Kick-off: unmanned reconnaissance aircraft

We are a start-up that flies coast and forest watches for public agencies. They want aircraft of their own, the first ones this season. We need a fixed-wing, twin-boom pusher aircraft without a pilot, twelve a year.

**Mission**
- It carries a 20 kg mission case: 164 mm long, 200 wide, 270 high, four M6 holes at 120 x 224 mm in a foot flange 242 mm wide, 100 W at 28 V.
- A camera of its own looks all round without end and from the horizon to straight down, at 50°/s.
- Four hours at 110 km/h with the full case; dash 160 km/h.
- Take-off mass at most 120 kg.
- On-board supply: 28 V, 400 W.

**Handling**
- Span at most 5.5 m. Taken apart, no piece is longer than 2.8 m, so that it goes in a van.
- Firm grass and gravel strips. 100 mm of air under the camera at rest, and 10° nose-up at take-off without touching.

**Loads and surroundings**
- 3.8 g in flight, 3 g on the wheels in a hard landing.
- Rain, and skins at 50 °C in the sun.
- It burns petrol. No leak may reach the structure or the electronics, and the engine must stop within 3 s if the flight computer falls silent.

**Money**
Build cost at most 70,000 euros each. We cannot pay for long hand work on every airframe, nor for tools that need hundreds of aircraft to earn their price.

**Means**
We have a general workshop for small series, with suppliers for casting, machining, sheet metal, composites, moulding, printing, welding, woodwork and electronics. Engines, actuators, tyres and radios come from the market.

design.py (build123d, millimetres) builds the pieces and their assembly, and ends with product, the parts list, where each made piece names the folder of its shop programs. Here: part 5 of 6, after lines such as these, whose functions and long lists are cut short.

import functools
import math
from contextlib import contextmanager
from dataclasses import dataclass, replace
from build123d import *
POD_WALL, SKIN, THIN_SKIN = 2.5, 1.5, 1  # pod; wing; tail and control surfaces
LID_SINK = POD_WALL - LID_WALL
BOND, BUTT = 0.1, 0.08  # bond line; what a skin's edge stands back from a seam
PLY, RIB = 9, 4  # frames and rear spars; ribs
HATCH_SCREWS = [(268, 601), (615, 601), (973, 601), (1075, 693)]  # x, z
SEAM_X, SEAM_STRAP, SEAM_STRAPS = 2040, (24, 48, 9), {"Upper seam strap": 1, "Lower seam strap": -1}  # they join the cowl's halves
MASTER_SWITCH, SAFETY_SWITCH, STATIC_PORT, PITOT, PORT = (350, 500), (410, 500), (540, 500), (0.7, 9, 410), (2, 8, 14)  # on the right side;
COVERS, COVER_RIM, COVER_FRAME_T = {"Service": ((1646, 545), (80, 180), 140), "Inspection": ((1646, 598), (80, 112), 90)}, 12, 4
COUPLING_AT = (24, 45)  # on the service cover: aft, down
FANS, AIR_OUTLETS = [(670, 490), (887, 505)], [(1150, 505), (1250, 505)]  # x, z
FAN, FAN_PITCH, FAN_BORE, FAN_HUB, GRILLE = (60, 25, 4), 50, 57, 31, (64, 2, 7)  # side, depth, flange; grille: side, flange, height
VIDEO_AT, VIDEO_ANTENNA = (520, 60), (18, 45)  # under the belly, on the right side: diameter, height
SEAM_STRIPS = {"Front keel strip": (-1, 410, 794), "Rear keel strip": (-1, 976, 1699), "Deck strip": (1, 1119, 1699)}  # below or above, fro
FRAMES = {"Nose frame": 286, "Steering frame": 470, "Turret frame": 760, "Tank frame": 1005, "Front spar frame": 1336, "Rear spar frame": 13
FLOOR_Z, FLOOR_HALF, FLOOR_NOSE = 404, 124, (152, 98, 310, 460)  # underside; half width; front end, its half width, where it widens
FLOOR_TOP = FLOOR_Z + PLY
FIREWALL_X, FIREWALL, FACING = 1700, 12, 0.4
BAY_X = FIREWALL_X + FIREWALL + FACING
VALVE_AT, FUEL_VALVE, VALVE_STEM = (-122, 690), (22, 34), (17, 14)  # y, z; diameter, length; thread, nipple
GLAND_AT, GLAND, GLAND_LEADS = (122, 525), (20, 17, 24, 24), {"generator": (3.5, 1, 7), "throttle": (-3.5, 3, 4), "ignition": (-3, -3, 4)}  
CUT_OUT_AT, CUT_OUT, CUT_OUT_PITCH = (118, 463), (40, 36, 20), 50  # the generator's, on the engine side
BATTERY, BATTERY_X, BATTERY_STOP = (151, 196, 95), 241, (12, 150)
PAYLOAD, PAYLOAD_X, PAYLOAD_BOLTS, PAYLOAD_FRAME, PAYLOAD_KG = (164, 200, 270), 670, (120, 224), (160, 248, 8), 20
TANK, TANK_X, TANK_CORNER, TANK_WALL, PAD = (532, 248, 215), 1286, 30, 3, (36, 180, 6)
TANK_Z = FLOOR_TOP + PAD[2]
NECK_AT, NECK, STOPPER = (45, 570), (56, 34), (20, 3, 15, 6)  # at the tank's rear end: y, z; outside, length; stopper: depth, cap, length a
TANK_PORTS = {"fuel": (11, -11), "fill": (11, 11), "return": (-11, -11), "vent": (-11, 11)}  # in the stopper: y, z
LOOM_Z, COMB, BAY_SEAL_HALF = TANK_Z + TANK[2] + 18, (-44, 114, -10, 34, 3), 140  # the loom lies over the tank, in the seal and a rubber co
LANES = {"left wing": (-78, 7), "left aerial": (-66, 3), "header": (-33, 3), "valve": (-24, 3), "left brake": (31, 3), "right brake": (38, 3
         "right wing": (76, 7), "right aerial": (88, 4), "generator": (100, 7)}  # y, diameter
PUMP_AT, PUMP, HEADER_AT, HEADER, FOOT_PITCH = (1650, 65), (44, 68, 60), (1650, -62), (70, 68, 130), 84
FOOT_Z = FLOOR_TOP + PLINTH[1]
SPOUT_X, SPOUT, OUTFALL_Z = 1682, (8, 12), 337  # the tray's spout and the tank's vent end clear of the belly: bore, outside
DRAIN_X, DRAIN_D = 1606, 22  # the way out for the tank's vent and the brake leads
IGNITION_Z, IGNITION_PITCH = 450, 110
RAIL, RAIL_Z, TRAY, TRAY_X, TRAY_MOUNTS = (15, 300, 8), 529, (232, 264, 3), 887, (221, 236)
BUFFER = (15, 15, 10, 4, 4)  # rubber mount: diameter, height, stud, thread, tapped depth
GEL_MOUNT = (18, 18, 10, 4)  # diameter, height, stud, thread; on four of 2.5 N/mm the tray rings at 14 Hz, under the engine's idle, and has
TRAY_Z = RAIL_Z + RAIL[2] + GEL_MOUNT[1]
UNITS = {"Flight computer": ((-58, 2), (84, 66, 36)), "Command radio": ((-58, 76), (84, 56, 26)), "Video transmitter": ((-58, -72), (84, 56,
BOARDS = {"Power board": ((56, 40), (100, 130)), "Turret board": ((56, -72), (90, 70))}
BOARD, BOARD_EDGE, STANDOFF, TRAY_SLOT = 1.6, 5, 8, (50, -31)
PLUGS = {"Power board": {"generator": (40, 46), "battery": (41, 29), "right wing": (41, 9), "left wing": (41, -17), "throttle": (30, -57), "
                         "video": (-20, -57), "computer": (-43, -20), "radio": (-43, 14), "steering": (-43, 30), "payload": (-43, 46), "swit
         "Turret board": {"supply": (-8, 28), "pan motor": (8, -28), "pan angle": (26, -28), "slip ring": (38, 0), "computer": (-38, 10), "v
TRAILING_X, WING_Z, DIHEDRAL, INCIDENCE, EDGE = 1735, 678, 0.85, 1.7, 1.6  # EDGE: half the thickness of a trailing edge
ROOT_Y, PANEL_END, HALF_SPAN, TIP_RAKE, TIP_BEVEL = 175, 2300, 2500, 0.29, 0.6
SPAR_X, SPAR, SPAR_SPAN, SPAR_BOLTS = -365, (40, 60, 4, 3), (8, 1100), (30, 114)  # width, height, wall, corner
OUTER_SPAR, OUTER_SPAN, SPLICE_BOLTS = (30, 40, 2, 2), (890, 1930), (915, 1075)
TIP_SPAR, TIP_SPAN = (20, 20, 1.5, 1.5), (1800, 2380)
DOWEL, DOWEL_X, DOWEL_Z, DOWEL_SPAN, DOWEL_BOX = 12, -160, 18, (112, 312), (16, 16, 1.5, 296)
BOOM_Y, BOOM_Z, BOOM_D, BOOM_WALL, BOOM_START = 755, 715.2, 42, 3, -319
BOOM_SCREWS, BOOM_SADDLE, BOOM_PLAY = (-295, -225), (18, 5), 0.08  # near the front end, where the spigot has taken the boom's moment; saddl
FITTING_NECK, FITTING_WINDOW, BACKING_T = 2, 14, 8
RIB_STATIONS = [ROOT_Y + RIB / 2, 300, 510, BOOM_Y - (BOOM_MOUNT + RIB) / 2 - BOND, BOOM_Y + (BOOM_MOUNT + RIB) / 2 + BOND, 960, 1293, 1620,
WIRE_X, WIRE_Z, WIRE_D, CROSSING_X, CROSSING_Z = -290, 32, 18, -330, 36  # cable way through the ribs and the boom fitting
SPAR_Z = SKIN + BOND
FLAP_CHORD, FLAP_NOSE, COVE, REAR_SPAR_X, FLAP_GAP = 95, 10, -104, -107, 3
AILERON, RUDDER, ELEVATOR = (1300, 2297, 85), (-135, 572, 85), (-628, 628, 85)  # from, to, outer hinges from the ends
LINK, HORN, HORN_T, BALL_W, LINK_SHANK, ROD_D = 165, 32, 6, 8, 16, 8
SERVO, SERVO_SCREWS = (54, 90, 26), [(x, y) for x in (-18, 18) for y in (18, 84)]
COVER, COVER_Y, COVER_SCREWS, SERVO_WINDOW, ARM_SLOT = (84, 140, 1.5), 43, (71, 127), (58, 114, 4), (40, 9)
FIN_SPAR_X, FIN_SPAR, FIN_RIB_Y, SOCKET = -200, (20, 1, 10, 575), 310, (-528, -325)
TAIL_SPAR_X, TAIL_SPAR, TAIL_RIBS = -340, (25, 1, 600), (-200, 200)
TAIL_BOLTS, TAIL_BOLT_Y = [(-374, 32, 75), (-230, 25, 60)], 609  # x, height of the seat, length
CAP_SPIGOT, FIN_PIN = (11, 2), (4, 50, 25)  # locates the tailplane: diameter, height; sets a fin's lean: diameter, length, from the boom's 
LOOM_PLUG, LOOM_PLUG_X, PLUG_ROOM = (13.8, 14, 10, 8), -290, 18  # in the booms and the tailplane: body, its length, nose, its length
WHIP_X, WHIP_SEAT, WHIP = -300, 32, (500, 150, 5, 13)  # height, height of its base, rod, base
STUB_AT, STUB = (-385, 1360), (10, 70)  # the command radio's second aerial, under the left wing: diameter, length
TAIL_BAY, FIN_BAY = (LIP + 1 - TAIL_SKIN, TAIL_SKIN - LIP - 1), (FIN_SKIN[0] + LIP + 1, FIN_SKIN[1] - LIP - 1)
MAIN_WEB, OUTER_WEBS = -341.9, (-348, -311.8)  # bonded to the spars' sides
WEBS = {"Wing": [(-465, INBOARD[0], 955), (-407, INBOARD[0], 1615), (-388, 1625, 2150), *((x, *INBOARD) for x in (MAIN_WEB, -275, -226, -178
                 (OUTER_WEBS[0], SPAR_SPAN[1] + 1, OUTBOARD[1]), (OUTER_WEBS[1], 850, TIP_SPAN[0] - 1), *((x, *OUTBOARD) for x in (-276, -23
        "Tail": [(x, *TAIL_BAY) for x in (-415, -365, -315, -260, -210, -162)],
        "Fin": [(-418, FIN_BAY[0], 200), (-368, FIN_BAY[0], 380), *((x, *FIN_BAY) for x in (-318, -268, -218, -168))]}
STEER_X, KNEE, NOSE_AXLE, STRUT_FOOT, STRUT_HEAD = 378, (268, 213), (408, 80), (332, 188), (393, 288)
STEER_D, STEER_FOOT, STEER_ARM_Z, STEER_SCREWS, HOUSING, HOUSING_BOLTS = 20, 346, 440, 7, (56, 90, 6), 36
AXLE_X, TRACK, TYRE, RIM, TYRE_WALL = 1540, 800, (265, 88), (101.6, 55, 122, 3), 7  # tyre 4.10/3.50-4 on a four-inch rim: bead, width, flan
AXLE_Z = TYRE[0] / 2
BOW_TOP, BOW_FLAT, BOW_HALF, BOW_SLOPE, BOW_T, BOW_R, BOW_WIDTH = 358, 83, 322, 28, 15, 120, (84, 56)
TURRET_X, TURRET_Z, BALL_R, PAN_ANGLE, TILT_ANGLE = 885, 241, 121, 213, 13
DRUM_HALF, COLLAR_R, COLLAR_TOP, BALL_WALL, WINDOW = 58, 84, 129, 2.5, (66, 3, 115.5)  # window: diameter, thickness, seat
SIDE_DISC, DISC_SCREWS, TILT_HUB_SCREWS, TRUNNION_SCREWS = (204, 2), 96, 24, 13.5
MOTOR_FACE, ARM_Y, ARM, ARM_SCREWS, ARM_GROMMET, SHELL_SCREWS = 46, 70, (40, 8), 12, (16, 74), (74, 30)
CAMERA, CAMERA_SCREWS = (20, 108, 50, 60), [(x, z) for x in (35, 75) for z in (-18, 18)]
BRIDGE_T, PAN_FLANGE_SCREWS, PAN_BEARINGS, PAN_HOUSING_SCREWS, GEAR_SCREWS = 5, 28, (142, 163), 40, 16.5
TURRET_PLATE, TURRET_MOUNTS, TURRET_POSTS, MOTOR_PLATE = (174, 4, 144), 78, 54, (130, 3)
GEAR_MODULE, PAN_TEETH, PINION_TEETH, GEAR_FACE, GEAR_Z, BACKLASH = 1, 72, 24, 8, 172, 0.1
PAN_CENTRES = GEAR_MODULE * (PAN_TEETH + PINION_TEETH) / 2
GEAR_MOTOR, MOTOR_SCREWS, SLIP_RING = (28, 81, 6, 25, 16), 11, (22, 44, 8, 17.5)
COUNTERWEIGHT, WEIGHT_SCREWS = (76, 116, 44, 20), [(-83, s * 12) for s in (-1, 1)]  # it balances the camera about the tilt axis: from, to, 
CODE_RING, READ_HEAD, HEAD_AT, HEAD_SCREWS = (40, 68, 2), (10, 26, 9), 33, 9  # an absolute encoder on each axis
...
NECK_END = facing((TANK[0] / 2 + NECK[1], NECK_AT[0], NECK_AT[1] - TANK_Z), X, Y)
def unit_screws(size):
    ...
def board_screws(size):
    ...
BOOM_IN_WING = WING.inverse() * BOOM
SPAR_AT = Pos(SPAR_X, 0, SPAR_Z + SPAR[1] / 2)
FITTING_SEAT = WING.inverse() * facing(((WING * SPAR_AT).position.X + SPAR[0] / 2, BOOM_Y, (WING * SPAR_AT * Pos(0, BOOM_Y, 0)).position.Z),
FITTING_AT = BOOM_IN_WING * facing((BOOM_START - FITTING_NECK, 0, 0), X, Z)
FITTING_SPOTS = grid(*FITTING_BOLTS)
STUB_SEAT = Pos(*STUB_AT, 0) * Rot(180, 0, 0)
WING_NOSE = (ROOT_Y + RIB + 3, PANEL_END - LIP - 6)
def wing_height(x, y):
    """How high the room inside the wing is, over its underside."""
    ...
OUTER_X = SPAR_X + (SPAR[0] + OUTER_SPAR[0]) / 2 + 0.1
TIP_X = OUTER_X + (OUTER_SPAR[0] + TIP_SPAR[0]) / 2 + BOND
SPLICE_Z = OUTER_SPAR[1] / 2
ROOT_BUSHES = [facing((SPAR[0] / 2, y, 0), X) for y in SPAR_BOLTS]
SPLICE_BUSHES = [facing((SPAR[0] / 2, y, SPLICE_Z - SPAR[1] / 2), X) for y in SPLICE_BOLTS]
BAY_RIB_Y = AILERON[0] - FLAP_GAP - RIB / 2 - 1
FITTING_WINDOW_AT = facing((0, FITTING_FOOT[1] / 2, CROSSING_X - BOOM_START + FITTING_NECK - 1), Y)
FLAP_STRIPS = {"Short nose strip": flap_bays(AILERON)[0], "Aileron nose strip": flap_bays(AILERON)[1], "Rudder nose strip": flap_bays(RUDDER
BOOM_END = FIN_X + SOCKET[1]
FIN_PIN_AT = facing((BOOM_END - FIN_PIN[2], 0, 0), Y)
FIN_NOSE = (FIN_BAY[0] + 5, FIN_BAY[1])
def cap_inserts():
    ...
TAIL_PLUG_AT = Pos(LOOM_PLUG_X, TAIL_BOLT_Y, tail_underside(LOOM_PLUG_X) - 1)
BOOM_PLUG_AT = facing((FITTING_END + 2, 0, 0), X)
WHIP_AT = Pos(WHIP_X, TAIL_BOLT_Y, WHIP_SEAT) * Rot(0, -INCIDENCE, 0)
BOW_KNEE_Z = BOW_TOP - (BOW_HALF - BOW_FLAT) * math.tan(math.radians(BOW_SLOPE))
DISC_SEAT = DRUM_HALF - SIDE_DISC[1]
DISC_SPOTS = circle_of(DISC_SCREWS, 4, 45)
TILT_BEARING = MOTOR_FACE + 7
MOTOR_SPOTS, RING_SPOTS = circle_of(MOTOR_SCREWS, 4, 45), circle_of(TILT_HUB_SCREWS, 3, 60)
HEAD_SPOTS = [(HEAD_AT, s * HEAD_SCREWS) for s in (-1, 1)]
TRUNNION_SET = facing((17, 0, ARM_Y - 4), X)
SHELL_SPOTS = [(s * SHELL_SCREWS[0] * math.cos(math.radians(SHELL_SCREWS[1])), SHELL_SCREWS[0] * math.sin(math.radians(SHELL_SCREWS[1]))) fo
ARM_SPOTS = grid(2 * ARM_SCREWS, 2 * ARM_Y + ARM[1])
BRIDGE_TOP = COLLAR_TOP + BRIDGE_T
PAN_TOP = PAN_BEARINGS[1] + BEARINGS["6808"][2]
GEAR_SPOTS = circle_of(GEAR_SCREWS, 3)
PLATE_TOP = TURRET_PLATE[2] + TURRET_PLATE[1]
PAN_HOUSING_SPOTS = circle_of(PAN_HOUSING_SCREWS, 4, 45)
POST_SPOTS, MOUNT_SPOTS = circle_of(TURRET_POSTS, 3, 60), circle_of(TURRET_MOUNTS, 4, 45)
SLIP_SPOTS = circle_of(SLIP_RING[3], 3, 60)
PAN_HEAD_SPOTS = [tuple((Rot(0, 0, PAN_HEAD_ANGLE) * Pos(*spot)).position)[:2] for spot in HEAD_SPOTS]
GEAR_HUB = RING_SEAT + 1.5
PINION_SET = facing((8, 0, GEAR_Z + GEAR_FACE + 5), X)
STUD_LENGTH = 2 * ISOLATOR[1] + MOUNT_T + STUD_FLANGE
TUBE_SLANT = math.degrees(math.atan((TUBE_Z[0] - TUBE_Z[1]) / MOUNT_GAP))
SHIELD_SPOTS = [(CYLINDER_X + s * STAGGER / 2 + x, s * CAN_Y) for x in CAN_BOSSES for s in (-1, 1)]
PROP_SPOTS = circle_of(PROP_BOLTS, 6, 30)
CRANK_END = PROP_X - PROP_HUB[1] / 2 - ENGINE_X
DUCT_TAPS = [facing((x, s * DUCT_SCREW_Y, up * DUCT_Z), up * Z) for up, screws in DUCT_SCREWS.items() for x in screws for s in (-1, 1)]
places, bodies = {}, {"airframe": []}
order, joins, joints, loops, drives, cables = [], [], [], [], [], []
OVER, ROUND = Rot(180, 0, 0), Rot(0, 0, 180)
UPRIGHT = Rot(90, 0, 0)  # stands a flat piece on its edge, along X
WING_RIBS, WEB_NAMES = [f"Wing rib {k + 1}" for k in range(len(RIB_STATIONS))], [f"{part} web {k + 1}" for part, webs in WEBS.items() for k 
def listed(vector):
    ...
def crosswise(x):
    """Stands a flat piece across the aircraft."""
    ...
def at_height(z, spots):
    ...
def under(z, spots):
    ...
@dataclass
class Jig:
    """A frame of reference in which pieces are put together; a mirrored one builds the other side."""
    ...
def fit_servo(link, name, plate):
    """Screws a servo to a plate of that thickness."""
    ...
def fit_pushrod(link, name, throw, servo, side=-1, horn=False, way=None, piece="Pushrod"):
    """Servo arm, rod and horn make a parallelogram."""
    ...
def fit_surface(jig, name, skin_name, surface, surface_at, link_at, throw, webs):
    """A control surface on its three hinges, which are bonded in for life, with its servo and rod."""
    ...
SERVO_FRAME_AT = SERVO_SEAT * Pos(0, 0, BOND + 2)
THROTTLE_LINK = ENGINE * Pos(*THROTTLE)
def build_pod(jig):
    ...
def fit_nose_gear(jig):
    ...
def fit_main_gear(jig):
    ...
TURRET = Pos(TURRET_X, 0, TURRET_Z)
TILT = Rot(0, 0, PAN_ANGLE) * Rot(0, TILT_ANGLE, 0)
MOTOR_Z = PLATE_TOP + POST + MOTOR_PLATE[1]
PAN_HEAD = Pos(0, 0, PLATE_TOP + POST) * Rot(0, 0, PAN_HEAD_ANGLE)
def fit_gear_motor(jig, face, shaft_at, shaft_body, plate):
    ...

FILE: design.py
def build_ball(base):
    """The drum with its camera, between the arms of the yoke, under the pan bearing."""
    yoke, tilt = base.to(Rot(0, 0, PAN_ANGLE), "pan"), base.to(TILT, "tilt")
    drum = tilt.put("Turret drum")
    tilt.put("Window", facing((WINDOW[2], 0, 0), X), glue=drum)
    tilt.put("Camera", way=[-30 * X, -150 * Y])
    tilt.screw(3, 8, [facing((x, CAMERA[2] / 2 + 4, z), Y) for x, z in CAMERA_SCREWS])
    tilt.put("Counterweight", Rot(-90, 0, 0), way=[35 * X, -150 * Y])
    tilt.screw(4, 12, [facing((x, COUNTERWEIGHT[3] / 2 + 4, z), Y) for x, z in WEIGHT_SCREWS])
    for s in (-1, 1):
        cheek, trunnion_jig = tilt.to(facing((0, 0, 0), s * Y, X)), yoke.to(facing((0, 0, 0), s * Y, Z))
        cheek.put("Insert M4", *at_height(DISC_SEAT, DISC_SPOTS), travel=15, press=drum)
        with cheek.group(f"drum side {s}", Z, 110) as bench:
            hub = bench.put("Tilt hub")
            if s < 0:
                motor = fit_gear_motor(bench, Pos(0, 0, MOTOR_FACE), cheek.at.inverse() * trunnion_jig.at * Pos(0, 0, MOTOR_FACE), "pan", 3)
            # The bearing is pressed onto its trunnion first, then into the hub by a split ring that lies on its outer ring, under the trunnion's flange
            with bench.group(f"trunnion {s}", Z, 40) as pressed:
                trunnion = replace(trunnion_jig, steps=pressed.steps).put("Trunnion")
                joins.append([trunnion, pressed.bearing("6804", Pos(0, 0, TILT_BEARING), -Z, hub, "pan"), "press"])
            bench.put("Side disc", Pos(0, 0, DRUM_HALF - SIDE_DISC[1] / 2))
            if s < 0:
                bench.put("Code ring", Pos(0, 0, DRUM_HALF) * Rot(0, 0, 60))
            bench.screw(3, 10, at_height(DRUM_HALF + CODE_RING[2] * (s < 0), circle_of(TILT_HUB_SCREWS, 3)))
        cheek.screw(4, 8, at_height(DRUM_HALF, DISC_SPOTS), "Button screw")
        if s < 0:
            trunnion_jig.screw(4, 12, [facing((GEAR_MOTOR[2] / 2 - 0.5 + 12, 0, TRUNNION_SET.position.Z), X)], "Set screw")
            trunnion_jig.put("Read head", Pos(0, 0, ARM_Y))
        arm = yoke.put("Yoke arm", Pos(0, s * (ARM_Y + ARM[1] / 2), 0) * UPRIGHT, way=s * Y)
        if s > 0:
            yoke.put("Yoke grommet", facing((0, ARM_Y + ARM[1], ARM_GROMMET[1]), Y), press=arm)
            trunnion_jig.put("Trunnion sleeve", press=trunnion)
        else:
            trunnion_jig.screw(3, 12, at_height(ARM_Y + ARM[1], HEAD_SPOTS))
        trunnion_jig.screw(3, 16, at_height(ARM_Y + ARM[1], circle_of(TRUNNION_SCREWS, 3, 60)))
    # The shaft is pressed in against an anvil on the upper inner ring; the spacer backs the lower one
    with base.group("pan bearing", Z) as bench:
        housing, turning = bench.put("Pan housing"), replace(yoke, steps=bench.steps)
        rings = [bench.bearing("6808", Pos(0, 0, PAN_BEARINGS[0]), -Z, housing, "pan")]
        bench.to(body="pan").put("Pan bearing spacer", Pos(0, 0, PAN_BEARINGS[0] + BEARINGS["6808"][2]))
        rings.append(bench.bearing("6808", Pos(0, 0, PAN_BEARINGS[1]), Z, housing, "pan"))
        turning.put("Pan shaft", way=-Z, press=rings)
        turning.put("Yoke bridge", Pos(0, 0, COLLAR_TOP + BRIDGE_T / 2), way=-Z)
        turning.screw(4, 10, under(COLLAR_TOP, circle_of(PAN_FLANGE_SCREWS, 4, 45)))
    yoke.screw(4, 12, at_height(BRIDGE_TOP, ARM_SPOTS))
    for turn in (0, 180):
        half = yoke.to(Rot(0, 0, turn))
        with half.group(f"cheek {turn}", Y, 130) as bench:
            bench.put("Insert M4", *at_height(COLLAR_TOP, SHELL_SPOTS), travel=15, press=bench.put("Yoke shell"))
        half.screw(4, 10, at_height(BRIDGE_TOP, SHELL_SPOTS))
    base.hinge("pan", "pan", axis=Z)
    yoke.hinge("tilt", "tilt", range=[-10 - TILT_ANGLE, 100 - TILT_ANGLE])
    drives.append({"joint": "tilt", "by": motor, "rated": 0.6, "peak": 1.5, "speed": 60})


def fit_turret(jig):
    pinion_at = Pos(PAN_CENTRES, 0, 0) * Rot(0, 0, 180 - (PAN_ANGLE * PAN_TEETH + 180) / PINION_TEETH)
    with jig.to(TURRET).group("turret", -Z, 200) as base:
        build_ball(base)
        yoke = base.to(Rot(0, 0, PAN_ANGLE), "pan")
        with base.group("turret plate", Z) as bench:
            bench.put("Turret plate", Pos(0, 0, PLATE_TOP - TURRET_PLATE[1] / 2))
            bench.put("Turret mount", *under(PLATE_TOP + BUFFER[1], MOUNT_SPOTS), way=Z)
            bench.screw(4, 8, under(TURRET_PLATE[2], MOUNT_SPOTS), "Button screw", washer=True)
            bench.put("Turret post", *at_height(PLATE_TOP, POST_SPOTS))
            bench.put("Thick washer M4", *under(TURRET_PLATE[2], POST_SPOTS), travel=10)
            bench.screw(4, 12, under(TURRET_PLATE[2] - THICK_WASHER[2], POST_SPOTS))
        base.screw(4, 10, at_height(PLATE_TOP, PAN_HOUSING_SPOTS))
        gear = yoke.put("Pan gear")
        yoke.screw(3, 25, at_height(GEAR_HUB, GEAR_SPOTS))
        yoke.put("Code ring", Pos(0, 0, RING_SEAT))
        yoke.screw(3, 8, at_height(RING_SEAT + CODE_RING[2], RING_SPOTS))
        bush = yoke.put("Rotor bush", press=gear)
        with base.group("pan drive", Z) as bench:
            bench.put("Motor plate", Pos(0, 0, MOTOR_Z - MOTOR_PLATE[1] / 2))
            motor = fit_gear_motor(bench, Pos(PAN_CENTRES, 0, MOTOR_Z) * OVER, pinion_at * Pos(0, 0, MOTOR_Z) * OVER, "pan pinion", MOTOR_PLATE[1])
            pinion = bench.to(pinion_at, "pan pinion")
            pinion.put("Pan pinion", way=-Z)
            pinion.screw(4, 6, [facing((GEAR_MOTOR[2] / 2 - 0.5 + 6, 0, PINION_SET.position.Z), X)], "Set screw")
            slip_ring = bench.to(Pos(0, 0, MOTOR_Z)).unit(Z)
            slip_ring.put("Slip ring")
            slip_ring.to(body="pan").put("Slip ring rotor", press=bush)
            bench.screw(3, 6, at_height(MOTOR_Z + 2.5, SLIP_SPOTS))
            bench.put("Read head", PAN_HEAD, way=-Z)
            bench.screw(3, 8, at_height(MOTOR_Z, PAN_HEAD_SPOTS))
        base.put("Thick washer M4", *at_height(MOTOR_Z, POST_SPOTS), travel=10)
        base.screw(4, 10, at_height(MOTOR_Z + THICK_WASHER[2], POST_SPOTS))
        base.hinge("pan pinion", "pan pinion", (PAN_CENTRES, 0, GEAR_Z), Z)
    jig.put("Sleeve nut", *(Pos(TURRET_X + x, y, FLOOR_TOP) for x, y in MOUNT_SPOTS), travel=15)
    drives.append({"joint": "pan", "by": motor, "rated": 1.6, "peak": 4, "speed": 60})


def fit_equipment(jig):
    battery = jig.put("Battery", Pos(BATTERY_X, 0, FLOOR_TOP), way=[10 * Z, 32 * X, 36 * Z, 108 * X, 300 * Z])
    jig.put("Battery strap", Pos(BATTERY_X, 0, FLOOR_Z), way="tied", tie=[battery, "Floor-1"])
    bay = jig.to(Pos(PAYLOAD_X, 0, FLOOR_TOP + PAYLOAD_FRAME[2]))
    bay.put("Payload", travel=380)
    bay.screw(6, 10, at_height(4, grid(*PAYLOAD_BOLTS)))
    tray = jig.to(Pos(TRAY_X, 0, TRAY_Z + TRAY[2]))
    tray.put("Tray mount", *at_height(-TRAY[2] - GEL_MOUNT[1], grid(*TRAY_MOUNTS)))
    with tray.group("avionics", Z, 250) as bench:
        bench.put("Avionics tray", Pos(0, 0, -TRAY[2] / 2))
        for name, (spot, size) in UNITS.items():
            bench.put(name, Pos(*spot))
            bench.to(Pos(*spot)).screw(3, 6, at_height(3, unit_screws(size)))
        for name, (spot, size) in BOARDS.items():
            board = bench.to(Pos(*spot))
            board.put("Standoff", *at_height(0, board_screws(size)))
            board.put(name, Pos(0, 0, STANDOFF))
            board.screw(3, 6, at_height(STANDOFF + BOARD, board_screws(size)))
    tray.nut(4, at_height(0, grid(*TRAY_MOUNTS)))


def fit_engine(jig):
    with jig.group("power plant", X) as plant:
        foot = plant.put("Mount foot", crosswise(MOUNT_X + MOUNT_T / 2) * Pos(0, CRANK_Z, 0))
        middle = Pos(MOUNT_X + MOUNT_T + MOUNT_GAP / 2, 0, CRANK_Z)
        tubes = plant.put("Mount tube", *(middle * Rot(turn, 0, 0) * Pos(0, s * TUBE_Y, sum(TUBE_Z) / 2) * Rot(0, TUBE_SLANT, 0) for turn in (0, 180) for s in (-1, 1)), way=X, weld=foot)
        link, engine = plant.to(THROTTLE_LINK), plant.to(ENGINE)
        shelf = link.put("Throttle shelf", SERVO_SEAT * Pos(0, 0, -THROTTLE_SHELF[2] / 2), way=X, weld=foot)
        engine.put("Engine plate", crosswise(-BAFFLE_T - MOUNT_T / 2), weld=[*tubes, shelf])
        with engine.to(crosswise(0)).group("baffle", Z) as bench:
            baffle = bench.put("Baffle", Pos(0, 0, -BAFFLE_T / 2))
            bench.put("Baffle seal", Pos(0, 0, -BAFFLE_T - BAFFLE_SEAL[1] / 2), way=-Z, glue=baffle)
            bench.put("Baffle grommet", *at_height(0, BAFFLE_LEADS.values()), press=baffle)
        servo = fit_servo(link, "throttle", THROTTLE_SHELF[2])
        unit = engine.unit(X, 80)
        motor = [unit.put("Crankcase"), unit.to(body="propeller").put("Crankshaft", Rot(PROP_ANGLE, 0, 0))]
        unit.put("Generator")
        unit.put("Carburettor")
        unit.to(body="throttle").put("Throttle lever", Pos(*THROTTLE))
        for side, stagger in zip(unit.sides(), (STAGGER / 2, -STAGGER / 2)):
            side.put("Cylinder", Pos(CYLINDER_X + stagger, 0, 0))
            side.put("Spark plug", Pos(CYLINDER_X + stagger, 0, 0))
        engine.to(crosswise(0)).screw(8, 20, under(-BAFFLE_T - MOUNT_T, grid(ENGINE_BOLTS, ENGINE_BOLTS)), wedged=True)
        for side in engine.sides():
            side.put(f"Cylinder duct {side.side}", way=Y, travel=180)
        engine.screw(5, 12, [place * Pos(0, 0, BAFFLE_T) for place in DUCT_TAPS], wedged=True)
        fit_pushrod(link, "throttle", 37.5, servo, way=[(LINK + 100) * X, 100 * Z])
        for side, stagger in zip(engine.sides(), (STAGGER / 2, -STAGGER / 2)):
            exhaust = side.to(Pos(CYLINDER_X + stagger, 0, 0))
            exhaust.put(f"Silencer {side.side}", way=-Z)
            exhaust.screw(6, 16, under(EXHAUST_Z - 5, [(s * EXHAUST_BOLTS, EXHAUST_Y) for s in (-1, 1)]), wedged=True)
        engine.put("Heat shield", Pos(0, 0, SHIELD_Z), way=-Z, travel=90)
        engine.screw(5, 8, under(SHIELD_Z, SHIELD_SPOTS), wedged=True)
    for side in jig.to(crosswise(BAY_X)).sides():
        studs = [(MOUNT_SQUARE / 2, CRANK_Z + s * MOUNT_SQUARE / 2) for s in (-1, 1)]
        side.put("Engine isolator", *at_height(MOUNT_X + MOUNT_T - BAY_X, studs), way=[40 * Z, 150 * X])
        side.put("Snubbing washer", *at_height(STUD_LENGTH + STUD_FLANGE / 2, studs), way=[20 * Z, 150 * X])
        side.put("Lock nut M8", *at_height(STUD_LENGTH + STUD_FLANGE, studs), way=[20 * Z, 150 * X])
    jig.to(ENGINE).hinge("propeller", "propeller", (CRANK_END, 0, 0), X)
    drives.append({"joint": "propeller", "by": motor, "rated": 23, "peak": 26, "speed": 7500 * 6})

def fit_webs(jig, part, way, glue):
    return [jig.put(f"{part} web {k + 1}", crosswise(x), way=way, travel=90, glue=glue) for k, (x, _, _) in enumerate(WEBS[part])]


def fit_spar(bench, lower):
    """Main and outer spar with the boom's fitting."""
    spar = bench.put("Main spar", SPAR_AT, glue=lower)
    bench.put("Spar nose", SPAR_AT * facing((0, SPAR_SPAN[0], 0), -Y, X), travel=20, glue=spar)
    for name, spots in (("Root spacer", ROOT_BUSHES), ("Main spar spacer", SPLICE_BUSHES)):
        bench.put(name, *(SPAR_AT * spot * Pos(0, 0, -SPAR[0]) for spot in spots), glue=spar)
    outer = bench.put("Outer spar", Pos(OUTER_X, 0, SPAR_Z + SPLICE_Z), way=X, glue=[lower, spar])
    bench.put("Outer spar spacer", *(facing((OUTER_X - OUTER_SPAR[0] / 2, y, SPAR_Z + SPLICE_Z), X) for y in SPLICE_BOLTS), glue=outer)
    bench.bolt(6, 80, [facing((SPAR_X - SPAR[0] / 2, y, SPAR_Z + SPLICE_Z), -X) for y in SPLICE_BOLTS], OUTER_X + OUTER_SPAR[0] / 2 - SPAR_X + SPAR[0] / 2)
    fitting = bench.put("Boom fitting", FITTING_AT)
    bench.to(FITTING_AT).put("Cable bush", FITTING_WINDOW_AT, Rot(0, 0, 180) * FITTING_WINDOW_AT, travel=15, press=fitting)
    front = bench.to(FITTING_SEAT * Pos(0, 0, SPAR[0]))
    front.put("Backing plate", Pos(0, 0, BACKING_T / 2))
    front.screw(6, 60, at_height(BACKING_T, FITTING_SPOTS))
    end = bench.to(BOOM_IN_WING * BOOM_PLUG_AT)
    bush = end.put("Loom bush", travel=20, press=fitting)
    connector = end.unit(Z, 25)
    connector.put("Loom socket", press=bush)
    connector.put("Loom plug")
    return spar, outer


def fit_wing(side):
    hand = side.side
    with side.to(WING).group(f"{hand} wing", Y, 250) as wing:
        lower = wing.put(f"Lower wing skin {hand}", CHORD)
        strip = wing.put(f"Wing nose strip {hand}", CHORD * nose_at(wing_top, *WING_NOSE), way=Z, glue=lower)
        if side.mirror:
            wing.put("Wing antenna", STUB_SEAT, travel=20)
            wing.put("Panel nut", STUB_SEAT * Pos(0, 0, -SKIN) * OVER, travel=20)
        with wing.group(f"{hand} spar", Z) as bench:
            spar, outer = fit_spar(bench, lower)
            mount = bench.put(f"Boom mount {hand}", way=Plane(FITTING_AT).z_dir, travel=360, glue=lower)
        with wing.group(f"{hand} tip", Z) as bench:
            tip = bench.put(f"Wing tip {hand}", CHORD, glue=lower)
            tip_spar = bench.put("Tip spar", Pos(TIP_X, 0, SPAR_Z + TIP_SPAR[1] / 2), way=-Y, travel=100, glue=[tip, lower, outer])
        rear = wing.put("Wing rear spar", crosswise(REAR_SPAR_X - PLY / 2), way=Z, glue=lower)
        wing.put("Servo frame", AILERON_LINK * SERVO_FRAME_AT * Pos(0, 0, SKIN), glue=lower)
        webs = fit_webs(wing, "Wing", Z, lower)
        joins.extend([web, spar if x == MAIN_WEB else outer, "glue"] for web, (x, _, _) in zip(webs, WEBS["Wing"]) if x in (MAIN_WEB, *OUTER_WEBS))
        ribs = [wing.put(name, Pos(0, y, 0) * UPRIGHT, way=Z, travel=90, glue=[lower, spar if y < SPAR_SPAN[1] else outer if y < OUTER_SPAN[1] else tip_spar]) for name, y in zip(WING_RIBS, RIB_STATIONS)]
        joins.extend([mount, rib, "glue"] for rib in ribs[3:5])
        ribs.append(wing.put("Aileron bay rib", Pos(0, BAY_RIB_Y, 0) * UPRIGHT, way=Z, glue=[lower, rear]))
        wing.put("Wing dowel", facing((DOWEL_X, DOWEL_SPAN[0], DOWEL_Z), Y), way=-Y, travel=160, glue=ribs[:2])
        wing.put(f"Upper wing skin {hand}", CHORD, way=Z, travel=100, glue=[lower, strip, rear, tip, *ribs, *webs])
        fit_surface(wing, f"{hand} aileron", "Aileron skin", AILERON, AILERON_AT, AILERON_LINK, 20, [rear] * 3)
    heads = [facing((FRAMES["Front spar frame"], y, z), -X) for y, z in WING_BOLTS if y > 0]
    side.put("Washer M12", *heads, travel=10)
    side.put("Wing screw", *(head * Pos(0, 0, WASHER[12][2]) for head in heads), travel=90)


def fit_boom(jig, hand):
    """The fin is drawn for the left side, the boom for the right."""
    boom_jig = next(s for s in jig.to(BOOM).sides() if s.side == hand)
    with boom_jig.group(f"{hand} boom", X, 340) as bench:
        boom = bench.put("Boom")
        with bench.group(f"{hand} fin", X, 230) as aside:
            fin = replace(aside, at=across(FIN) * OVER, mirror=hand == "right")
            root = fin.put(f"Fin root {hand}", glue=boom)
            fin.to(RUDDER_LINK * SERVO_SEAT).put("Insert M4", *under(0, COVER_SPOTS), travel=15, press=root)
            spar = fin.put("Fin spar", facing((FIN_SPAR_X, FIN_SPAR[2], 0), Y), travel=90, glue=root)
            rib = fin.put("Fin rib", Pos(0, FIN_RIB_Y, 0) * UPRIGHT, way=Y, travel=300, glue=spar)
            web = fin.put("Fin rear spar", crosswise(REAR_SPAR_X - PLY / 2), glue=rib)
            cap = fin.put(f"Fin cap {hand}", OVER, way=Y, glue=spar)
            top = replace(boom_jig, at=TAIL, steps=fin.steps)
            top.put("Insert M6", *cap_inserts(), travel=30, press=cap)
            connector = top.to(TAIL_PLUG_AT).unit(Z, 30)
            connector.put("Loom socket", glue=cap)
            connector.put("Loom plug")
            outer = fin.put(f"Fin skin {hand}", glue=[root, rib, web, cap])
            foam = fit_webs(fin, "Fin", -Z, outer)
            strip = fin.put("Fin nose strip", nose_at(fin_side, *FIN_NOSE), way=-Z, glue=outer)
            fin.put(f"Fin skin {'left' if hand == 'right' else 'right'}", OVER, glue=[root, rib, web, cap, *foam, outer, strip])
            fit_surface(fin, f"{hand} rudder", "Rudder skin", RUDDER, TAIL_FLAP_AT, RUDDER_LINK, 25, [root, web, web])
        bench.put("Pin {}x{}".format(*FIN_PIN), FIN_PIN_AT * Pos(0, 0, -FIN_PIN[1] / 2), glue=root)
    boom_jig.put("Boom saddle", *(Pos(x, 0, 0) for x in BOOM_SCREWS), travel=20)
    boom_jig.screw(6, 16, [Pos(x, 0, BOOM_D / 2 + BOOM_SADDLE[1]) for x in BOOM_SCREWS], "Button screw")


def fit_tailplane(jig):
    with jig.to(TAIL).group("tailplane", Z) as tail:
        lower = tail.put("Lower tail skin")
        strip = tail.put("Tail nose strip", nose_at(tail_side, *TAIL_BAY), way=Z, glue=lower)
        tail.put("Servo frame", ELEVATOR_LINK * SERVO_FRAME_AT * Pos(0, 0, THIN_SKIN), glue=lower)
        foam = fit_webs(tail, "Tail", Z, lower)
        with tail.group("tail spar", Z) as bench:
            spar = bench.put("Tail spar", facing((TAIL_SPAR_X, -TAIL_SPAR[2], 0), Y))
            ribs = [bench.put("Tail rib", Pos(0, y, 0) * UPRIGHT, way=Y, travel=TAIL_SPAR[2] - y + 20, glue=[spar, lower]) for y in TAIL_RIBS]
        web = tail.put("Tail rear spar", crosswise(REAR_SPAR_X - PLY / 2), way=Z, glue=[lower, *ribs])
        ends = [side.put(f"Tail end {side.side}", way=Y, glue=[lower, spar]) for side in tail.sides()]
        tail.put("Upper tail skin", glue=[lower, strip, web, *ribs, *foam, *ends])
        tail.put("Insert M8", WHIP_AT, travel=20, press=ends[0])
        fit_surface(tail, "elevator", "Elevator skin", ELEVATOR, TAIL_FLAP_AT, ELEVATOR_LINK, 20, [web] * 3)
    for side in jig.to(TAIL).sides():
        for x, seat, length in TAIL_BOLTS:
            side.screw(6, length, [Pos(x, TAIL_BOLT_Y, seat)], washer=True)
    jig.to(TAIL).put("Whip antenna", WHIP_AT)


def fit_seam_straps(jig):
    for name, up in SEAM_STRAPS.items():
        with jig.group(name.lower(), -Y, 220) as bench:
            strap = bench.put(name)
            bench.put("Insert M4", *(p * Pos(0, 0, -POD_WALL - 2 * BOND) for p in (on_seam(up), across(on_seam(up)))), travel=15, press=strap)


def close_up(jig):
    on_lid = lambda *places: [place * Pos(0, 0, -LID_SINK) for place in places]
    for side in jig.sides():
        side.put(f"Cowl half {side.side}", way=Y, travel=220)
        if not side.mirror:
            fit_seam_straps(jig)
        side.screw(4, 8, on_lid(*cowl_screws()), "Button screw")
    for side, name in zip(jig.sides(), COVERS):
        window = side.to(cover_at(name))
        with window.group(f"{name.lower()} cover", Z) as bench:
            bench.put(f"{name} cover", Pos(0, 0, COVER[2] / 2))
            if name == "Service":
                bench.put("Fuel coupling", Pos(*COUPLING_AT, COVER[2]))
                bench.put("Panel nut", *under(0, [COUPLING_AT]))
        window.screw(4, 10, at_height(COVER[2], cover_screws(name)), "Button screw")
    hub = jig.to(ENGINE * Rot(PROP_ANGLE, 0, 0) * crosswise(PROP_X - ENGINE_X), "propeller")
    hub.put("Propeller")
    hub.put("Pressure plate", Pos(0, 0, PROP_HUB[1] / 2 + 3))
    hub.screw(8, 70, at_height(PROP_HUB[1] / 2 + 6, PROP_SPOTS), wedged=True)
    with jig.group("hatch", Z, 220) as bench:
        bench.put("GPS antenna", *on_lid(GPS_AT), glue=bench.put("Hatch"))
        bench.put("Panel nut", GPS_AT * Pos(0, 0, -POD_WALL - 0.45) * OVER)
    for side in jig.sides():
        side.screw(4, 8, on_lid(*(on_skin(*HATCH_SCREWS[k]) for k in (0, 3)), *(longeron_at() * Pos(x, y, 0) for x, y in LONGERON_HOLES)), "Button screw")


def build_aircraft():
    jig = Jig(Location(), order)
    build_pod(jig)
    fit_main_gear(jig)
    fit_nose_gear(jig)
    fit_turret(jig)
    fit_engine(jig)
    for side in jig.sides():
        fit_wing(side)
    fit_equipment(jig)
    for hand in ("right", "left"):
        fit_boom(jig, hand)
    fit_tailplane(jig)
    close_up(jig)


def copies(name, piece):
    return [place * piece for place in places[name]]


# ---------------------------------------------------------------- cables and hoses

def lay(d, *corners, finish="black rubber"):
    """Straight runs between round bends; a corner is a point on the airframe, or a body and a point."""
    owners, points = zip(*((c[0], Vector(c[1])) if isinstance(c, list) else ("airframe", Vector(c)) for c in corners))
    ways = [(b - a).normalized() for a, b in zip(points, points[1:])]
    through = [[owners[0], listed(points[0]), listed(ways[0])]]
    for k in range(1, len(points) - 1):
        back = min(4 * d * math.tan(math.radians(ways[k - 1].get_angle(ways[k])) / 2) + d / 2, 0.48 * (points[k] - points[k - 1]).length, 0.48 * (points[k + 1] - points[k]).length)
        through += [[owners[k], listed(points[k] - ways[k - 1] * back), listed(ways[k - 1])], [owners[k], listed(points[k] + ways[k] * back), listed(ways[k])]]
    cables.append({"d": d, "finish": finish, "through": [*through, [owners[-1], listed(points[-1]), listed(ways[-1])]]})


def plug(board, name, rise=40):
    """From a board's socket straight up."""
    (x, y), (u, v) = BOARDS[board][0], PLUGS[board][name]
    foot = Vector(TRAY_X + x + u, y + v, TRAY_Z + TRAY[2] + STANDOFF + BOARD + 3)
    return foot, foot + Z * rise


def lid(unit, x=0, y=0, rise=30):
    """From a unit's lid straight up."""
    (u, v), size = UNITS[unit]
    foot = Vector(TRAY_X + u + x, v + y, TRAY_Z + TRAY[2] + size[2])
    return foot, foot + Z * rise


def over_tank(lane, end, start=TANK_X - TANK[0] / 2):
    return [(x, LANES[lane][0], LOOM_Z) for x in (start, end)]


def through_gland(lead):
    y, z, _ = GLAND_LEADS[lead]
    return [(x, GLAND_AT[0] + y, GLAND_AT[1] + z) for x in (FIREWALL_X - 36, BAY_X + 56)]


def through_baffle(lead):
    y, z = BAFFLE_LEADS[lead]
    return [(ENGINE_X + x, y, CRANK_Z + z) for x in (-40, 25)]


def lay_pod_cables():
    power = functools.partial(plug, "Power board")
    bay, engine = FRAMES["Gear frame"] + PLY + 36, Jig(ENGINE, [])
    plus, minus = (Vector(BATTERY_X + BATTERY[0] / 2 - 16, y, FLOOR_TOP + BATTERY[2] + 8) for y in (25, -25))
    master = Jig(on_skin(*MASTER_SWITCH) * Pos(0, 0, -POD_WALL - 30), [])
    beside = lambda points, dy: [p + Y * dy for p in points]
    lay(5, plus, plus + Z * 45, (345, 45, plus.Z + 45), master.point(-5, 0, -55), master.point(-5, 0, 0), finish="red rubber")
    lay(5, master.point(5, 0, 0), master.point(5, 0, -35), (420, 85, 570), (560, 124, 600), (800, 124, 640), *beside(power("battery", 75), 2.5)[::-1], finish="red rubber")
    lay(5, minus, minus + Z * 62, (560, 116, 608), (800, 116, 648), *beside(power("battery", 82), -2.5)[::-1])
    key = Jig(on_skin(*SAFETY_SWITCH) * Pos(0, 0, -16), [])
    lay(4, *power("switches", 30), (800, -8, 600), (764, -8, 600), (764, -8, 705), (570, -8, 705), (450, 70, 600), key.point(0, 0, -45), key.point(0, 0, 0))
    lay(3, key.point(-3, 3, 0), key.point(-3, 3, -40), master.point(0, 5, -22), master.point(0, 5, 0))
    for spot, corners in zip(FANS, ([(840, 145, 600), (FANS[0][0], 140, 560)], [(FANS[1][0], 142, 610)])):
        lay(3, *power("fans", 30), *corners, (on_skin(*spot) * Pos(0, -FAN[0] / 2, 1 - POD_WALL - FAN[1])).position)
    cut_out = Jig(crosswise(BAY_X + CUT_OUT[2]) * Pos(*CUT_OUT_AT), [])
    lay(7, *power("generator", 81), *over_tank("generator", bay + 10, 1100), (bay + 10, 125.5, 526), *through_gland("generator"), cut_out.point(12, 2, 36), cut_out.point(12, 2, 0))
    lay(7, cut_out.point(0, -10, 0), cut_out.point(0, -10, 70), (1835, 100, 560), (1875, 100, CRANK_Z), engine.point(-35, 52, 0))
    lay(4, *power("throttle", 81), *over_tank("throttle", bay + 25), (bay + 25, 112, 590), (bay + 32, 116, 530), *through_gland("throttle"), (1790, 112, 600), (1815, 108, 737),
        (ENGINE * Pos(*THROTTLE) * Pos(-LINK, 6 + SERVO[1], 3)).position)
    lay(4, *power("engine", 81), *over_tank("ignition", bay + 15), (bay + 15, 104, 580), (bay + 25, 112, 521), *through_gland("ignition"), (1775, 70, 490), (1765, 25, IGNITION_Z), (BAY_X + 30, 25, IGNITION_Z))
    lay(3, (BAY_X + 30, 25, IGNITION_Z - 10), (BAY_X + 60, 25, IGNITION_Z - 10), cut_out.point(-12, -10, 60 - CUT_OUT[2]), cut_out.point(-12, -10, 0))  # the cut-out's enable goes on from the ignition lead's plug
    lay(3, *power("engine", 81), *over_tank("pump", bay + 35), (PUMP_AT[0] + 5, PUMP_AT[1] + 27, 560), (PUMP_AT[0] + 5, PUMP_AT[1] + 27, FOOT_Z + PUMP[2]))
    lay(3, *power("engine", 81), *over_tank("header", bay + 25), (bay + 25, HEADER_AT[1], 600), (bay + 25, HEADER_AT[1], FOOT_Z + HEADER[2]))
    lay(3, *power("engine", 81), *over_tank("valve", bay + 35), (bay + 35, -50, VALVE_AT[1]), (bay + 35, *VALVE_AT), (FIREWALL_X - FUEL_VALVE[1], *VALVE_AT))
    lay(3, (BAY_X + 30, 0, IGNITION_Z), (1790, 0, IGNITION_Z), *through_baffle("pickup"), engine.point(25, 0, -CRANKCASE[2] / 2))
    lay(4, *power("steering", 55), (790, 112, 620), (575, 112, 590), (STEER_X + LINK, 3, 575), (STEER_X + LINK, 3, STEER_ARM_Z + 6 + SERVO[1]))
    lay(5, *power("payload", 66), (800, 80, 637), (PAYLOAD_X + PAYLOAD[0] / 2, 80, 637))
    lay(4, *lid("Flight computer", -34, -8, 22), (PAYLOAD_X + PAYLOAD[0] / 2, -6, TRAY_Z + TRAY[2] + 58), finish="grey plastic")
    lay(3, *lid("Video transmitter", -30, 10, 25), (PAYLOAD_X + PAYLOAD[0] / 2, -62, TRAY_Z + TRAY[2] + 47))
    antenna = Jig(on_belly(*VIDEO_AT), [])
    lay(4, *lid("Video transmitter", -25, -15, 40), (770, -114, 620), (560, -114, 620), (*VIDEO_AT, 600), antenna.point(0, 0, -50), antenna.point(0, 0, -10))
    lay(5, *power("computer", 48), *lid("Flight computer", 15, 18, 40)[::-1], finish="grey plastic")
    lay(3, *power("radio", 35), *lid("Command radio", 30, -12, 22)[::-1])
    lay(3, *power("video", 35), *lid("Video transmitter", 30, 15, 26)[::-1])
    lay(3, *power("turret", 22), *plug("Turret board", "supply", 22)[::-1])
    lay(3, *lid("Flight computer", -20, 22, 24), *lid("Command radio", -20, -15, 34)[::-1], finish="grey plastic")
    lay(3, *lid("Flight computer", 30, -22, 20), *plug("Turret board", "computer", 43)[::-1], finish="grey plastic")
    lay(3, *lid("Video transmitter", 30, -12, 24), *plug("Turret board", "video", 33)[::-1])
    slack = [(1000, -20, 690), (1000, 40, 700), (860, 50, 700)]  # enough to lift the hatch and unplug it
    lay(3, *lid("Flight computer", -20, 0, 95), *slack, (GPS_AT * Pos(0, 0, -60)).position, (GPS_AT * Pos(0, 0, -10)).position)
    for side, stagger in zip(Jig(Location(), []).sides(), (STAGGER / 2, -STAGGER / 2)):
        plug_cap = Vector(ENGINE_X + CYLINDER_X + stagger, 177, CRANK_Z - 34)
        lay(6, *(side.point(*p) for p in [(BAY_X + 30, 40, IGNITION_Z + 12), (1780, 42, IGNITION_Z + 12), *through_baffle("right"), (plug_cap.X - 55, 148, 562), plug_cap - Vector(14, 0, 22), plug_cap]), finish="red rubber")
        brake = [(DRAIN_X + 3, 3, 560), (DRAIN_X + 3, 3, 345), (DRAIN_X + 3, 52, 345), (AXLE_X + 46, BOW_FLAT + 6, BOW_TOP - 12), (AXLE_X + 34, BOW_HALF - 4, BOW_KNEE_Z - 6),
                 (AXLE_X + 60, BOW_HALF + 7, AXLE_Z + 10), (AXLE_X + 65, BOW_HALF + 7, AXLE_Z - 28)]
        lay(3, *power("brakes", 81), *over_tank(f"{side.side} brake", DRAIN_X + 3), *(side.point(*p) for p in brake))


def lay_hoses():
    """Each fuel hose has a clamp at both ends and the suction hose a weighted strainer, which are not drawn"""
    hose = functools.partial(lay, 8, finish="yellow rubber")
    neck, (depth, cap, length, _) = Jig(Pos(TANK_X, 0, TANK_Z) * NECK_END, []), STOPPER
    outside = lambda name, run: [neck.point(*TANK_PORTS[name], cap + length + z) for z in (0, run)]
    inside = lambda name, run: [neck.point(*TANK_PORTS[name], -depth - length - z) for z in (0, run)]
    sump, pump, side = TANK_Z + TANK_WALL + 4, FOOT_Z + PUMP[2], HEADER_AT[1] + HEADER[1] / 2
    hose(*inside("fuel", 60), (TANK_X + 110, 0, sump), (TANK_X, 0, sump))
    hose(*inside("fill", 130), (TANK_X, NECK_AT[0], sump), (TANK_X - 200, NECK_AT[0], sump))
    lay(7, *inside("vent", 70), (TANK_X + 60, 0, TANK_Z + TANK[2] - TANK_WALL - 5), (TANK_X, 0, TANK_Z + TANK[2] - TANK_WALL - 5), finish="brass")
    coupling = Jig(cover_at("Service") * Pos(*COUPLING_AT, COVER[2] - 24), [])
    hose(*outside("fill", 68), coupling.point(0, 0, -80), coupling.point(0, 0, 0))
    hose(*outside("fuel", 50), (outside("fuel", 50)[1].X, PUMP_AT[1] - 15, pump))
    hose((PUMP_AT[0] - 12, PUMP_AT[1] + 8, pump), (PUMP_AT[0] - 12, PUMP_AT[1] + 8, pump + 50), (PUMP_AT[0] - 12, side, pump + 50))
    hose(*outside("return", 58), (outside("return", 58)[1].X, side, FOOT_Z + HEADER[2] - 8))
    hose((HEADER_AT[0] + 20, HEADER_AT[1], FOOT_Z + HEADER[2]), (FIREWALL_X - 16, HEADER_AT[1] + 4, VALVE_AT[1]), (FIREWALL_X - 16, VALVE_AT[0] + FUEL_VALVE[0] / 2, VALVE_AT[1]))
    lay(7, *outside("vent", 48), (DRAIN_X + 46, 14, 745), (DRAIN_X - 3.5, 0, 745), (DRAIN_X - 3.5, 0, OUTFALL_Z), finish="yellow rubber")
    # Behind the firewall the hose has a fire sleeve; the valve's nipple and a tight grommet in the baffle hold it 25 mm or more off the servo, its shelf and the mount's tubes
    y, z = BAFFLE_LEADS["fuel"]
    inlet = ENGINE * Pos(THROTTLE[0] - 16, THROTTLE[1] + 6, z - 4)
    lay(BAFFLE_HOLE - 6, (FIREWALL_X + sum(VALVE_STEM), *VALVE_AT), (1785, *VALVE_AT), through_baffle("fuel")[0], (inlet.position.X, y, CRANK_Z + z), inlet.position, finish="red rubber")
    air = functools.partial(lay, 4, finish="grey plastic")
    static = Jig(on_skin(*STATIC_PORT), [])
    air((PITOT_AT * Pos(0, 0, -PORT[2])).position, (60, *PITOT[1:]), (140, -20, 530), (300, -85, 580), (560, -122, 600), (790, -122, 640), *lid("Flight computer", -30, -20, 46)[::-1])
    air(static.point(0, 0, -PORT[2]), static.point(0, 0, -30), (575, 134, 640), (700, 126, 665), (790, 104, 665), *lid("Flight computer", -32, 12, 70)[::-1])


def lay_wing_cables(side):
    wing, boom, tail = side.to(WING), side.to(BOOM), side.to(TAIL)
    fin = replace(side, at=across(FIN) * OVER, mirror=not side.mirror)
    socket_at = [wing.point(WIRE_X, 85, WIRE_Z), wing.point(WIRE_X, ROOT_Y - 36, WIRE_Z)]
    lay(7, *plug("Power board", f"{side.side} wing", 81), *over_tank(f"{side.side} wing", TRAILING_X + WIRE_X), *socket_at)
    lay(LANES[f"{side.side} aerial"][1], *lid("Command radio", 10, -5 if side.mirror else 15, 100 if side.mirror else 78), *over_tank(f"{side.side} aerial", TRAILING_X + WIRE_X - 12), *socket_at)
    to_boom = lambda dz: [wing.point(x, y, z + dz) for x, y, z in ((WIRE_X, ROOT_Y + 10, WIRE_Z), (WIRE_X, RIB_STATIONS[2] + 20, WIRE_Z), (CROSSING_X, BOOM_Y - 60, CROSSING_Z))]
    outward = [*to_boom(-3), wing.point(CROSSING_X, BOOM_Y + 45, CROSSING_Z - 3), wing.point(WIRE_X, BOOM_Y + 95, WIRE_Z), *(wing.point(WIRE_X, y, min(WIRE_Z, wing_height(WIRE_X, y) / 2)) for y in RIB_STATIONS[5:7])]
    lay(4, *outward, *(wing.to(AILERON_LINK).point(x - LINK - SERVO[0] / 2, y, 5) for x, y in ((-18, 0), (-18, 45), (0, 70))))
    if side.mirror:
        over_spar = SPAR_Z + OUTER_SPAR[1] + 3
        lay(3, *(p + Vector(-3.5, 0, 1.5) for p in outward), wing.point(WIRE_X, STUB_AT[1], over_spar), wing.point(*STUB_AT, over_spar), wing.point(*STUB_AT, 7))
    socket_back, plug_back = (BOOM_PLUG_AT * Pos(0, 0, z) for z in (-LOOM_PLUG[1] - 2, LOOM_PLUG[1]))
    lay(5, *to_boom(2), boom.point(CROSSING_X, 3, 2), boom.point(*socket_back.position))
    down_boom = lambda dz: [boom.point(plug_back.position.X, 0, dz), boom.point(BOOM_END - 150, 0, 2 * dz), boom.point(BOOM_END + 8, 0, 2 * dz)]
    lay(4, *down_boom(-2.5), fin.to(RUDDER_LINK).point(-LINK - SERVO[0] / 2, 30, 16))
    lay(4, *down_boom(2.5), fin.point(-295, -15, 14), fin.point(-225, -15, 14), fin.point(FIN_SPAR_X, -12, 0), fin.point(FIN_SPAR_X, FIN_SPAR[3] + 3, 0))
    end = tail.to(TAIL_PLUG_AT)
    if side.mirror:
        lay(4, end.point(0, -LOOM_PLUG[0] / 2, 11), end.point(0, -22, 13), tail.point(-296, 560, 0), tail.point(-296, 150, 0),
            *((TAIL * ELEVATOR_LINK * Pos(x - SERVO[0] / 2 - LINK, y, 12)).position for x, y in ((-18, -110), (-18, 0), (0, 30))))
    else:
        lay(4, end.point(0, 0, LOOM_PLUG[1]), tail.point(LOOM_PLUG_X - 4, TAIL_BOLT_Y, -4), tail.point(WHIP_X, TAIL_BOLT_Y, 7), (TAIL * WHIP_AT * Pos(0, 0, -INSERTS[8])).position)


def lay_turret_cables():
    base = Jig(TURRET, [])
    yoke, tilt = base.to(Rot(0, 0, PAN_ANGLE)), base.to(TILT)
    slot = lambda dx: [(TRAY_X + TRAY_SLOT[0] + dx, TRAY_SLOT[1], TRAY_Z + z) for z in (62, -10)]
    lay(4, *plug("Turret board", "pan motor", 50), *slot(8), base.point(PAN_CENTRES, -6, MOTOR_Z + GEAR_MOTOR[1]))
    lay(4, *plug("Turret board", "slip ring", 50), *slot(-8), base.point(0, -10, MOTOR_Z + 60), base.point(0, 0, MOTOR_Z + 16))
    head = base.to(PAN_HEAD * Pos(HEAD_AT + READ_HEAD[0] / 2, 0, -READ_HEAD[2] / 2))
    lay(3, *plug("Turret board", "pan angle", 50), *slot(0), head.point(42, 0, 60), head.point(42, 0, 0), head.point(0, 0, 0))
    beside_drum = -ARM_Y + READ_HEAD[2] / 2
    lay(3, *(["pan", yoke.point(*p)] for p in [(0, -2, PAN_TOP), (0, -5, BALL_R + 4), (0, -30, BALL_R + 3), (0, beside_drum, BALL_R - 8), (0, beside_drum, HEAD_AT + READ_HEAD[0] / 2)]))
    outside = ARM_Y + ARM[1] + 11
    on_yoke = [(0, 0, PAN_TOP), (0, 0, BALL_R + 4), (0, 30, BALL_R + 3), (0, DRUM_HALF + 6.5, BALL_R - 8), (0, DRUM_HALF + 6, 73.5), (0, outside, 73), (0, outside + 8, 30), (0, outside + 8, 0)]
    motor_end = GEAR_MOTOR[1] - MOTOR_FACE
    lay(4, *(["pan", yoke.point(*p)] for p in on_yoke), ["tilt", tilt.point(0, motor_end, 0)])
    lay(3, *(["tilt", tilt.point(*p)] for p in [(0, motor_end - 5, GEAR_MOTOR[0] / 2 - 1.5), (0, motor_end - 5, 52), (44, 0, 62), (50, 0, CAMERA[3] / 2)]))


def lay_cables():
    lay_pod_cables()
    lay_hoses()
    lay_turret_cables()
    for side in Jig(Location(), []).sides():
        lay_wing_cables(side)


# ---------------------------------------------------------------- materials and bought parts

MADE = {
    ("ASA", "white paint"): ["Pod half right", "Pod half left", "Hatch", "Upper wing skin right", "Upper wing skin left", "Lower wing skin right", "Lower wing skin left", "Aileron skin", "Rudder skin", "Elevator skin",
                             "Fin skin left", "Fin skin right", "Upper tail skin", "Lower tail skin"],
    ("ASA", "white plastic"): [*SEAM_STRIPS, "Nose seam strip", "Wing nose strip right", "Wing nose strip left", "Tail nose strip", "Fin nose strip", *FLAP_STRIPS],
    ("PPSU", "white plastic"): ["Cowl half right", "Cowl half left"],
    ("PA12", "white paint"): [*(f"{name} {side}" for name in ("Root fairing", "Wing tip", "Boom mount", "Fin root", "Fin cap", "Tail end") for side in ("right", "left")), "Front hatch bow", "Rear hatch bow",
                              *SEAM_STRAPS, "Spar nose", "Hinge block", "Horn block", "Turret drum", "Yoke shell", "Drip tray"],
    ("plywood", "birch"): ["Floor", *FRAMES, "Firewall", *WING_RIBS, "Wing rear spar", "Aileron bay rib", "End rib", "Fin rib", "Fin rear spar",
                           "Tail rib", "Tail rear spar", "Tank stop", "Battery stop"],
    ("aluminium 6061-T6", "aluminium"): ["Spar box", "Dowel box", "Gear cleat", "Payload frame", "Tray rail", "Longeron", "Cowl strap", "Avionics tray", "Frame sleeve", "Tip spar", "Servo frame",
                                         "Main spar spacer", "Outer spar spacer", "Hinge arm", "Fin spar", "Tail spar", "Steering housing", "Steering spacer", "Steering arm",
                                         "Fork spacer", "Nose wheel spacer", "Bow spacer", "Hub half", "Hub ring", "Main wheel spacer", "Disc carrier", "Side disc", "Tilt hub", "Trunnion", "Yoke arm",
                                         "Yoke bridge", "Pan shaft", "Pan housing", "Turret plate", "Motor plate", "Pan gear", "Pressure plate", "Spar box liner", "Root spacer", "Service frame",
                                         "Steering doubler", "Steering bearing spacer", "Pan bearing spacer", "Turret post", "Inspection frame"],
    ("aluminium 6061-T6", "black paint"): ["Nose hub"],
    ("aluminium 5052-H32", "aluminium"): ["Servo bracket", "Cowl stay", "Baffle", "Cylinder duct right", "Cylinder duct left"],
    ("aluminium 5052-H32", "white paint"): ["Servo cover", "Service cover", "Inspection cover"],

    ("aluminium 7075-T6", "aluminium"): ["Main gear bow", "Nose leg", "Fork arm", "Wing dowel", "Pushrod", "Boom fitting", "Backing plate", "Bow clamp", "Bow saddle", "Gear plate", "Gear beam", "Main spar", "Outer spar"],
    ("stainless steel 304", "stainless steel"): ["Firewall facing", "Wing nut bar", "Brake disc", "Heat shield", "Snubbing washer"],
    ("stainless steel 303", "stainless steel"): ["Fork pin"],
    ("alloy steel 42CrMo4", "blackened steel"): ["Main axle", "Steering shaft", "Engine stud"],
    ("mild steel S235", "zinc steel"): ["Counterweight"],
    ("mild steel S235", "black paint"): ["Mount foot", "Mount tube", "Throttle shelf", "Engine plate"],
    ("HDPE", "white plastic"): ["Fuel tank"],
    ("foam", "white plastic"): WEB_NAMES,
    ("rubber NBR", "black rubber"): ["Tank pad", "Loom comb", "Bay seal", "Baffle seal"],
    ("FR4", "green plastic"): list(BOARDS),
}
STANDARD = {"Screw": "ISO4762", "Button screw": "ISO7380", "Set screw": "ISO4026", "Lock nut": "ISO10511", "Washer": "ISO7089", "Pin": "ISO2338"}


def thread(d, place, depth, male=False, pitch=None):
    """It runs down from the place."""
    return {"male": male, "d": d, "pitch": pitch or PITCH[d], "from": listed(place.position), "to": listed((place * Pos(0, 0, -depth)).position)}


def bought(name, material, finish, grams, threads=(), **more):
    return {"bought": name, "material": material, "finish": finish, "grams": grams, **({"threads": list(threads)} if threads else {}), **more}


def isolator_threads(d, height, stud, size, deep):
    return [thread(size, Pos(0, 0, height), deep), thread(size, Location(), stud, True)]
